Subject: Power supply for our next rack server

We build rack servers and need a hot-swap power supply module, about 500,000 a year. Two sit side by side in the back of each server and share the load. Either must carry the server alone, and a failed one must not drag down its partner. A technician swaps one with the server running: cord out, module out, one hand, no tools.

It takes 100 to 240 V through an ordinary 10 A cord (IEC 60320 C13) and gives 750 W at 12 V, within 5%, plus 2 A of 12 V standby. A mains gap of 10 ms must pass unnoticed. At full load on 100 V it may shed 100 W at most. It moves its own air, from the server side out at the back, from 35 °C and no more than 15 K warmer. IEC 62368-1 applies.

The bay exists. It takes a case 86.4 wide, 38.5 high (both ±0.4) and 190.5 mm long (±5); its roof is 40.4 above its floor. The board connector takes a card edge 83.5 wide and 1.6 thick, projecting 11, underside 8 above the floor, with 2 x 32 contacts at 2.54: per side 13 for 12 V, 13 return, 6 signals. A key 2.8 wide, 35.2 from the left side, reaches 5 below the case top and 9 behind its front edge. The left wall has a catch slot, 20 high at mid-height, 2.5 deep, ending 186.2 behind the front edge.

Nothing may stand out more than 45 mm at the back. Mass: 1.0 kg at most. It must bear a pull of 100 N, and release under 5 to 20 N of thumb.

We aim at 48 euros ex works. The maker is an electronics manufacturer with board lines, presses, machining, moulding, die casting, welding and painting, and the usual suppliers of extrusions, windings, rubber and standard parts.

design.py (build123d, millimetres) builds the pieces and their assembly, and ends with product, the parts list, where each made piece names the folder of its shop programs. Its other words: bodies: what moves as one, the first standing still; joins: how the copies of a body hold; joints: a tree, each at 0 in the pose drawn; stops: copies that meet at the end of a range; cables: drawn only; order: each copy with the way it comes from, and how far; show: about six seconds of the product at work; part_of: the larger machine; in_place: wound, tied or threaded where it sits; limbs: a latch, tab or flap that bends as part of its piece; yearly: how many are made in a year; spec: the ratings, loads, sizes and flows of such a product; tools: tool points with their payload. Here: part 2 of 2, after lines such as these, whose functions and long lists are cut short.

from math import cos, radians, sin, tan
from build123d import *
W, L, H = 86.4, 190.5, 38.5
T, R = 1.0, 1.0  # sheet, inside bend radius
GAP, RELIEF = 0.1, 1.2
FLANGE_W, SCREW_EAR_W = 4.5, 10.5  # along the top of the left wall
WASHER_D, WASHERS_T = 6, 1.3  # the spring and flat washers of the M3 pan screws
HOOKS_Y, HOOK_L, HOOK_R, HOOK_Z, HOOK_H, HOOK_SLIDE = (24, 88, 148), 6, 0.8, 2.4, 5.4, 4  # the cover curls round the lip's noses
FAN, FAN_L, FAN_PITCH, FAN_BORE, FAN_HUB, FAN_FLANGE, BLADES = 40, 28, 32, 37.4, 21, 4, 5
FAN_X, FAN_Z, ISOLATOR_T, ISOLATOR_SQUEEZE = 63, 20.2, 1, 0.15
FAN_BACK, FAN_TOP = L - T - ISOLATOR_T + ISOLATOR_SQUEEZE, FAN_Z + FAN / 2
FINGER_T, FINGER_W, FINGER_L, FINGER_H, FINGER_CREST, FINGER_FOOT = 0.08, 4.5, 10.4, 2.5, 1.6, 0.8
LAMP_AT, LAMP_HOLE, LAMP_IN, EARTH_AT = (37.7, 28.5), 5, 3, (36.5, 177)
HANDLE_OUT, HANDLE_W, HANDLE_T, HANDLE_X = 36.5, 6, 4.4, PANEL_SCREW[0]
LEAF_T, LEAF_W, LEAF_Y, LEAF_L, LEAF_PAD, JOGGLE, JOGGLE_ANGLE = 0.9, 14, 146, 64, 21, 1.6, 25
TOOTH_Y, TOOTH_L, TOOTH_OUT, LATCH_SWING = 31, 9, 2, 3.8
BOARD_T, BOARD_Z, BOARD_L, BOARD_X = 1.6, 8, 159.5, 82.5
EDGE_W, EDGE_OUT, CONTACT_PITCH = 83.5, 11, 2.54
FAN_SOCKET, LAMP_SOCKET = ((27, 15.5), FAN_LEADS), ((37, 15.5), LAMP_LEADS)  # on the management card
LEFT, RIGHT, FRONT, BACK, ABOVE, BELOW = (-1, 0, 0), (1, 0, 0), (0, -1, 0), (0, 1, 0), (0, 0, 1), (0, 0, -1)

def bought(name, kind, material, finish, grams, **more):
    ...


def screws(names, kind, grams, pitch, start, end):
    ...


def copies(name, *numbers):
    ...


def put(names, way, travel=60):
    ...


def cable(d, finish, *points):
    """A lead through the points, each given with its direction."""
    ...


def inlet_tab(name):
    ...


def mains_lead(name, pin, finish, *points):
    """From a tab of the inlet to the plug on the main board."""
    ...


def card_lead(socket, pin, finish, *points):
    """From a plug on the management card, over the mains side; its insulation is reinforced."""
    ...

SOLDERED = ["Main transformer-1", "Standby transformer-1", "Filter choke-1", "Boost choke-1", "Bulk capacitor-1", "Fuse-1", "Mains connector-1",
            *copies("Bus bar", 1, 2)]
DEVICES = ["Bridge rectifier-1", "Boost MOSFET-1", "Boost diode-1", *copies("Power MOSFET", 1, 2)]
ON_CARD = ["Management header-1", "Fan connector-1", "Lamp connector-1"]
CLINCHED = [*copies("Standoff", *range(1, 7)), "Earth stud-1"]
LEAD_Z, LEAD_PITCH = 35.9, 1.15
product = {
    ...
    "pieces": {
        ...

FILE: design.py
        **bought("Primary header", "pin header 1x13 less 2 pins, 2 mm pitch, angled", "PA6-GF30 V0", "black plastic", 1),
        **bought("Fuse", "ceramic fuse 5 x 20 with wire ends, T12.5 A 250 V, breaks 1500 A, sleeved", "ceramic", "black plastic", 1.5),
        **bought("Mains connector", "JST VH header with locking plug, 2 poles at 7.92, 10 A 250 V", "PA6 V0", "white plastic", 2),

        **bought("Fan connector", "JST PH header with plug, 4 poles, side entry", "PA6 V0", "white plastic", 0.5),
        **bought("Lamp connector", "JST PH header with plug, 2 poles, side entry", "PA6 V0", "white plastic", 0.3),
        **bought("Lamp holder", "panel clip for a 3 mm LED, hole 5", "PA6 V0", "black plastic", 0.1, flexible=True),
        **bought("Cord strap", "hook-and-loop strap 12 x 150", "fabric", "black fabric", 1),
        **bought("Earth terminal", "crimp ring terminal M3, bare, 0.5-1.5 mm2", "copper, tinned", "tin", 0.4),
        **bought("Toothed washer", "toothed lock washer DIN 6797 M3", "spring steel", "zinc steel", 0.06),
        **bought("Rivet", "countersunk rivet ISO 1051 2.5x4", "steel", "zinc steel", 0.2, set=True),
        **screws(["Cover screw"], "countersunk screw M3x4, undercut head, cross recess, locking patch", 0.3, 0.5, -0.7, -4),
        **screws(["Board screw", "Sink screw", "Device screw", "Handle screw"],
                 "pan head screw M3x8 with captive spring and flat washers, cross recess", 0.9, 0.5, 0, WASHERS_T - 8),
        **screws(["Ear screw"], "thread-forming screw for plastics 3x8, low head, cross recess", 0.5, -1.1, 0, -8),
        "Status lamp": {"bought": "LED 3", "finish": "green"},
        "Standoff": {"bought": "STANDOFF M3x8"},
        "Earth stud": {"bought": "STUD M3x8"},
        "Earth nut": {"bought": "ISO4032 M3"},
        "Fan screw": {"bought": "TAPPING 3.9x9.5"}},
    "bodies": {"case": ["Base-1"], "rotor": ["Fan rotor-1"]},
    "joins": [
        *[[c, "Base-1", "press"] for c in CLINCHED],
        *[[c, "Cover-1", "stake"] for c in copies("Spring finger", 1, 2)],
        *[[c, "Cover-1", "glue"] for c in ("Rating label-1", "Serial label-1", "Cover liner-1")],
        # heavy parts are also bedded in silicone, and the devices lie on the sink in thermal paste
        *[[c, "Main board-1", "solder"] for c in SOLDERED + DEVICES + ["Output choke-1", "Management header-1", "Primary header-1"]],
        *[[c, "Management card-1", "solder"] for c in ON_CARD], ["Primary header-1", "Primary card-1", "solder"],
        ["Liner-1", "Base-1", "glue"], ["Mains inlet-1", "Base-1", "snap"], ["Cord strap-1", "Handle-1", "tie"],
        ["Lamp holder-1", "Base-1", "snap"], ["Status lamp-1", "Lamp holder-1", "snap"],
        *[[c, "Latch leaf-1", "stake"] for c in copies("Rivet", 1, 2)], ["Latch button-1", "Latch leaf-1", "overmould"]],
    "joints": [{"name": "fan", "type": "hinge", "on": "case", "moves": "rotor", "at": [FAN_X, FAN_BACK, FAN_Z], "axis": FRONT}],
    "limbs": [{"name": "latch", "of": "Latch leaf-1", "box": [[-4, 0, -LEAF_W], [4, LEAF_L + 1, LEAF_W]], "at": [T + JOGGLE + LEAF_T / 2, LEAF_Y, H / 2],
               "axis": BELOW, "range": [0, LATCH_SWING], "with": ["Latch button-1"]}],
    "stops": [{"joint": "latch", "at": LATCH_SWING, "between": ["latch", "Base-1"]}],
    "cables": [  # the inlet comes with its leads soldered on and sleeved; silicone ties the thin leads down on their way
        mains_lead("live", 0, "brown plastic", ((13.5, 163, 21), ABOVE), ((27, 162, 33), RIGHT)),
        mains_lead("neutral", 1, "blue plastic", ((25, 164.5, 30), RIGHT)),
        cable(2.4, "#7fae2a plastic", (inlet_tab("earth"), FRONT), ((24, 165, 11), BELOW), ((22, 172, 3), BACK),
              ((EARTH_AT[0] - 8, EARTH_AT[1], T + 1.65), RIGHT)),
        *[card_lead(FAN_SOCKET, k, f"{colour} plastic", *[((x + k * LEAD_PITCH, y, LEAD_Z), BACK) for x, y in ((75, 48), (75, 105), (79.8, 120), (79.8, 148))],
                    ((FAN_X + FAN / 2 - 1.2, FAN_BACK - FAN_L, 32.5 - k * LEAD_PITCH), BACK))
          for k, colour in enumerate(("black", "red", "yellow", "blue"))],
        *[card_lead(LAMP_SOCKET, k, f"{colour} plastic", *[((x, 29 - 2 * k, LEAD_Z), LEFT) for x in (72, 42)],
                    *[((34 - k * LEAD_PITCH, y, LEAD_Z), BACK) for y in (38, 168)], ((LAMP_AT[0] + 1.25 - 2.5 * k, L - LAMP_IN - 3.5, LAMP_AT[1]), BACK))
          for k, colour in enumerate(("black", "white"))]],
    "order": [
        {"put": ["Base-1"]},
        put(CLINCHED, BELOW, 10),
        {"group": "latch", "steps": [{"put": ["Latch leaf-1"]}, put("Latch button-1", BACK)]},  # moulded in place
        put("@latch", BACK), put(copies("Rivet", 1, 2), LEFT, 10),
        put("Handle-1", BACK), put("Handle screw-1", BACK), put("Ear screw-1", RIGHT),
        {"put": ["Liner-1"], "path": [[0, 0, BOARD_Z - T + GAP], [SCREW_EAR_W, 0, 0], [0, 0, H]]},
        {"group": "sink", "steps": [{"put": ["Long heat sink-1"]}, put(DEVICES, LEFT), put(copies("Device screw", *range(1, 6)), LEFT)]},
        {"group": "management", "steps": [{"put": ["Management card-1"]}, put(ON_CARD, LEFT)]},
        {"group": "primary", "steps": [{"put": ["Primary card-1"]}, put("Primary header-1", LEFT)]},
        {"group": "converter", "steps": [
            {"put": ["Main board-1"]}, put("@sink", ABOVE), put(copies("Sink screw", 1, 2, 3), BELOW),
            put(SOLDERED, ABOVE), put(["Output choke-1", "Output choke winding-1"], ABOVE), put("@management", ABOVE), put("@primary", ABOVE)]},
        # it comes down over the open right side, and moves left under the screw ears
        {"put": ["@converter"], "path": [[0, 0, 3.7], [SCREW_EAR_W, 0, 0], [0, 0, H]]}, put(copies("Board screw", *range(1, 7)), ABOVE),
        put("Earth terminal-1", ABOVE), put("Toothed washer-1", ABOVE), put("Earth nut-1", ABOVE), put("Mains inlet-1", BACK),
        put("Lamp holder-1", BACK), {"put": ["Status lamp-1"], "path": [[0, -12, 0], [0, 0, 20]]},
        put("Fan isolator-1", ABOVE), put(["Fan frame-1", "Fan rotor-1"], ABOVE), put(copies("Fan screw", 1, 2, 3, 4), BACK),
        {"group": "lid", "steps": [
            {"put": ["Cover-1"]}, put(copies("Spring finger", 1, 2), ABOVE, 10),
            {"put": ["Cover liner-1"], "path": [[-5, 0, 0], [0, 0, -H]]}]},
        {"put": ["@lid"], "path": [[0, -HOOK_SLIDE, 0], [0, 0, 50]]}, put(copies("Cover screw", 1, 2, 3, 4), ABOVE),
        put(["Rating label-1", "Serial label-1"], ABOVE), {"put": ["Cord strap-1"], "in_place": "wound"}],
    "show": [{"light": True, "seconds": 0.5}, {"move": {"fan": 2160}, "seconds": 3, "steady": True},
             {"move": {"latch": LATCH_SWING}, "seconds": 1.2}, {"move": {"latch": 0}, "seconds": 1}],

    "spec": {
        "size": [W + TOOTH_OUT, EDGE_OUT + L + HANDLE_OUT, H + FINGER_H], "grams": 900,
        "volts": 230, "watts": 750,  # it takes 100 to 240 V, and the watts are its output
        "mates": [["Mains inlet-1", "C14"], ["Fan frame-1", "fan 40"], ["Base-1", "fan 40 seat"]],
        "swap": {"pull": BACK, "grip": "Handle-1", "release": "latch", "tools": False},
        "air": {"in": FRONT, "watts": 85, "rise": 15},  # all losses are those at 100 V and full load
        "live": {"Long heat sink-1": 400},  # on the bus's minus, which swings to 340 V under earth
        "amps": {"Bus bar-1": 62.5, "Bus bar-2": 62.5},  # the board's copper takes a share
        "loads": [{"on": "Handle-1", "newtons": 100, "way": BACK}]},
}
